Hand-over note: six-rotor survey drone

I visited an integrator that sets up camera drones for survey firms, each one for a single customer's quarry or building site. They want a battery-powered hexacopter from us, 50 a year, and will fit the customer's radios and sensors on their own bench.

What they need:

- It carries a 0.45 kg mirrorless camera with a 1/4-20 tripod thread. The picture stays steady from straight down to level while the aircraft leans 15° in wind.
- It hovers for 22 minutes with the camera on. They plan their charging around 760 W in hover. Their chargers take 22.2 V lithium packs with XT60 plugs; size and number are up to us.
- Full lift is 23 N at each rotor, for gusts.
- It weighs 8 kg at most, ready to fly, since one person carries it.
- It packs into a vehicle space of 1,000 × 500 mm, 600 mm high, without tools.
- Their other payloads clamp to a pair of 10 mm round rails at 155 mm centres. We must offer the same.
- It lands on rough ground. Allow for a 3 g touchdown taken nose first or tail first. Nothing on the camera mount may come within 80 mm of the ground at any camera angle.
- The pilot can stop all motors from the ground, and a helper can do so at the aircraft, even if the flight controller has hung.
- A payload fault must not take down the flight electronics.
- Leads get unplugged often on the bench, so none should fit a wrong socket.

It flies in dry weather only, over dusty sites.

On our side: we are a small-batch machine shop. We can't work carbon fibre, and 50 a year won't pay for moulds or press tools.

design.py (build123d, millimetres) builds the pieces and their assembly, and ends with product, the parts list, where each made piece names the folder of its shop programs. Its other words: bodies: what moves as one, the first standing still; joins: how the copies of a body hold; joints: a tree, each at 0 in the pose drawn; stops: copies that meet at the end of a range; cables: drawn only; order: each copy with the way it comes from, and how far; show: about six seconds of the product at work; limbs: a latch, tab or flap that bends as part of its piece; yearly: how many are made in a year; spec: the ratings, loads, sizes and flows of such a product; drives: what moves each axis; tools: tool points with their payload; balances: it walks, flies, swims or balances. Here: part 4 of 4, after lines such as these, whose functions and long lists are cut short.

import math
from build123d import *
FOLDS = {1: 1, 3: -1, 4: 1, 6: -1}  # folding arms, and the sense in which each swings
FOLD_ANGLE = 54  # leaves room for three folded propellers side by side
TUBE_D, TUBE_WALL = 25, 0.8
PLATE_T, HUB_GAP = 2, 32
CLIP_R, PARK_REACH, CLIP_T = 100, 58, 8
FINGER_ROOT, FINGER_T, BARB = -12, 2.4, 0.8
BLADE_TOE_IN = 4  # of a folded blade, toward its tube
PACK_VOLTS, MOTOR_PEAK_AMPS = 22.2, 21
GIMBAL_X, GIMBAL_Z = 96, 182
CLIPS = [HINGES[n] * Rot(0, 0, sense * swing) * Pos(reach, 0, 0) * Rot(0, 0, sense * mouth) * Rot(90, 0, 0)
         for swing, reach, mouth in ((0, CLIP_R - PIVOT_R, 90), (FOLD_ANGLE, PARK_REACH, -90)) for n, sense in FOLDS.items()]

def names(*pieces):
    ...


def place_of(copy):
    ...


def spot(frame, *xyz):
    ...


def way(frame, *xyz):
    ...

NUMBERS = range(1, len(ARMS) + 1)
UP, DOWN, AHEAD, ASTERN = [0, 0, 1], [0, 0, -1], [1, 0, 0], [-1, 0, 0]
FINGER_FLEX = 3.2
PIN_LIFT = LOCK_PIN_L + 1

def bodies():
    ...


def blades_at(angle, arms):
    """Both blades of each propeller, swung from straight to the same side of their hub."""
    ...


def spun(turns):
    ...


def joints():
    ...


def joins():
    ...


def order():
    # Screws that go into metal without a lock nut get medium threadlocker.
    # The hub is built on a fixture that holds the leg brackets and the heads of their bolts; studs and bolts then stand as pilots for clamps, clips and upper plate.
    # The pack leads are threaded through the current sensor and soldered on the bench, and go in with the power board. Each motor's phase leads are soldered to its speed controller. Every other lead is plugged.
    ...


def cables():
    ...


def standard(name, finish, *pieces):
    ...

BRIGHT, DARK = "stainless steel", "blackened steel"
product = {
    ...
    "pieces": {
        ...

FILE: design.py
        **standard("ISO7380 M3x12", BRIGHT, "Board screw", "Stator screw", "Drop screw"),
        **standard("ISO7380 M3x20", DARK, "Propeller screw", "Rail screw"),
        **standard("ISO7380 M3x25", DARK, "Skid screw"),
        **standard("ISO7380 M3x30", DARK, "Catch screw"),
        **standard("ISO7380 M3x35", DARK, "Strut bolt"),
        **standard("STUD M3x40", BRIGHT, "Rim stud"),
        **standard("STUD M3x45", BRIGHT, "Clamp stud"),
        **standard("ISO2338 2x8", BRIGHT, "Seat pin"),
        **standard("ISO2338 2x6", BRIGHT, "Foot dowel"),
        **standard("ISO2338 3x8", BRIGHT, "Mount dowel"),
        **standard("ISO2338 4x30", BRIGHT, "End pin"),
        **standard("ISO4762 M3x45", BRIGHT, "Hub bolt"),
        **standard("ISO4762 M2x6", DARK, "Nose screw", "Switch screw"),
        **standard("ISO4762 M2.5x6", DARK, "Plate screw"),
        **standard("ISO4762 M2.5x12", DARK, "Clamp screw"),
        **standard("ISO4762 M3x8", DARK, "Cover screw"),
        **standard("ISO4762 M3x12", DARK, "Bracket screw"),
        **standard("ISO4762 M3x16", DARK, "Tee screw"),
        **standard("TAPPING 2.2x9.5", BRIGHT, "Holder screw", "Pack stop screw"),
        **standard("ISO10511 M3", BRIGHT, "Hub nut", "Board nut", "Blade nut", "Eye nut", "Drop nut"),
        **standard("ISO10511 M3", DARK, "Tee nut", "Strut nut"),
        **standard("CLINCH M3", BRIGHT, "Press nut"),
        **standard("INSERT M2.5x4", "brass", "Insert"),
        **standard("NYLON M4", "white plastic", "Blade washer"),
    },
    "bodies": bodies(),
    "joins": joins(),
    "joints": joints(),
    "limbs": [{"name": f"finger {k}", "of": clip, "box": [[FINGER_ROOT + 1, -HUB_GAP / 2, -CLIP_T], [9, BARB + 0.3 - TUBE_D / 2, CLIP_T]],
               "at": spot(place_of(clip), FINGER_ROOT + 1, -(TUBE_D + FINGER_T) / 2, 0), "axis": way(place_of(clip), 0, 0, -1), "range": [0, FINGER_FLEX]} for k, clip in enumerate(names("Arm clip"), 1)],
    "stops": [{"joint": f"fold {n}", "at": angle, "between": [f"Arm tube-{n}", f"Arm clip-{k + first}"]} for k, n in enumerate(FOLDS) for angle, first in ((0, 1), (FOLD_ANGLE, 5))] + [
        {"joint": f"lock {n}", "at": 0, "between": [pin, "Upper plate-1"]} for n, pin in zip(FOLDS, names("Lock pin"))],
    # The roll motor is mounted inside out: its rotor stands still on the drop arm.
    "drives": [{"joint": f"spin {n}", "by": [f"Motor stator-{n}", f"Motor ring-{n}"], "rated": 0.35, "peak": 0.5, "speed": 42000} for n in NUMBERS] + [
        {"joint": "gimbal roll", "by": ["Roll rotor-1", "Gimbal stator-1"], "rated": 0.15, "peak": 0.25, "speed": 180},
        {"joint": "gimbal tilt", "by": ["Gimbal stator-2", "Tilt rotor-1"], "rated": 0.15, "peak": 0.2, "speed": 180}],
    "tools": [{"on": "Camera cradle-1", "at": [GIMBAL_X, 0, GIMBAL_Z], "payload_kg": 0.45}],
    "balances": True,
    # Supply rails
    #   22.2 V, 41 A in hover and 125 A for seconds: two packs, two XT60 sockets, 10 AWG pairs, current sensor, power board.
    #     Each motor: three phase wires from its 40 A controller, which has a 30 A fuse, an XT30 plug, a 16 AWG pair (21 A at most) and a throttle lead. No brakes; position comes from back EMF.
    #   22.2 V, 1.4 A rated and 4 A at most: the power board's 5 A fuse and JST VH plug, to the gimbal controller and nothing else.
    #     Each gimbal motor: one lead of phases and encoder lines from the gimbal controller. The cradle sensor's and the shutter's leads pass through the hollow tilt motor.
    #   22.2 V, 0.4 A: the power board's 2 A fuse and JST XH plug, to the regulator board. A divider there gives the packs' voltage to the flight controller, in the 5 V lead's plug.
    #   5 V, 1 A of 2: regulator board to the flight controller, which feeds the stop board and through it the stop receiver, and feeds and reads the receiver, telemetry radio, satellite antenna and current sensor.
    #   12 V, 0.2 A, behind a 0.5 A fuse of its own: regulator board through the left slide switch to the video transmitter, which feeds the nose camera.
    # Stopping: the motors run only after the arming button is pressed. All six throttle signals pass the stop board's buffer; the rear slide switch, the helper's coded transmitter, or from afar the
    #   receiver's switched output, shuts it whatever the flight controller does, and without pulses the speed controllers stop. Pulling the XT60 plugs isolates the aircraft.
    # The flight packs have no cut-out, diode or fuse of their own, which could stop all motors in the air; they are charged and flown as a pair. On low voltage the flight controller lands.
    "cables": cables(),
    "order": order(),
    "show": [
        {"move": spun(2) | {"gimbal tilt": 90}, "seconds": 1, "steady": True},
        {"move": spun(5) | {"gimbal roll": 30, "gimbal tilt": 30}, "seconds": 1, "steady": True},
        {"move": spun(8) | {"gimbal roll": -30, "gimbal tilt": -20}, "seconds": 1, "steady": True},
        {"move": spun(10) | {"gimbal roll": 0, "gimbal tilt": 0}, "seconds": 1, "steady": True},
        {"move": blades_at(90 + BLADE_TOE_IN, NUMBERS), "seconds": 0.6},
        {"move": {f"finger {k + 1}": FINGER_FLEX for k in range(len(CLIPS))} | {f"lock {n}": PIN_LIFT for n in FOLDS}, "seconds": 0.4},
        {"move": {f"fold {n}": FOLD_ANGLE for n in FOLDS}, "seconds": 1},
        {"move": {f"finger {k + 1}": 0 for k in range(len(CLIPS))} | {f"lock {n}": 0 for n in FOLDS}, "seconds": 0.4},
    ],
    "spec": {"grams": 6200, "volts": PACK_VOLTS, "watts": 760, "run_hours": 0.37,
             "loads": [{"on": f"Motor base-{n}", "newtons": 23, "way": UP} for n in (1, 2)], "mates": [["Camera-1", "1/4-20"]]},
}
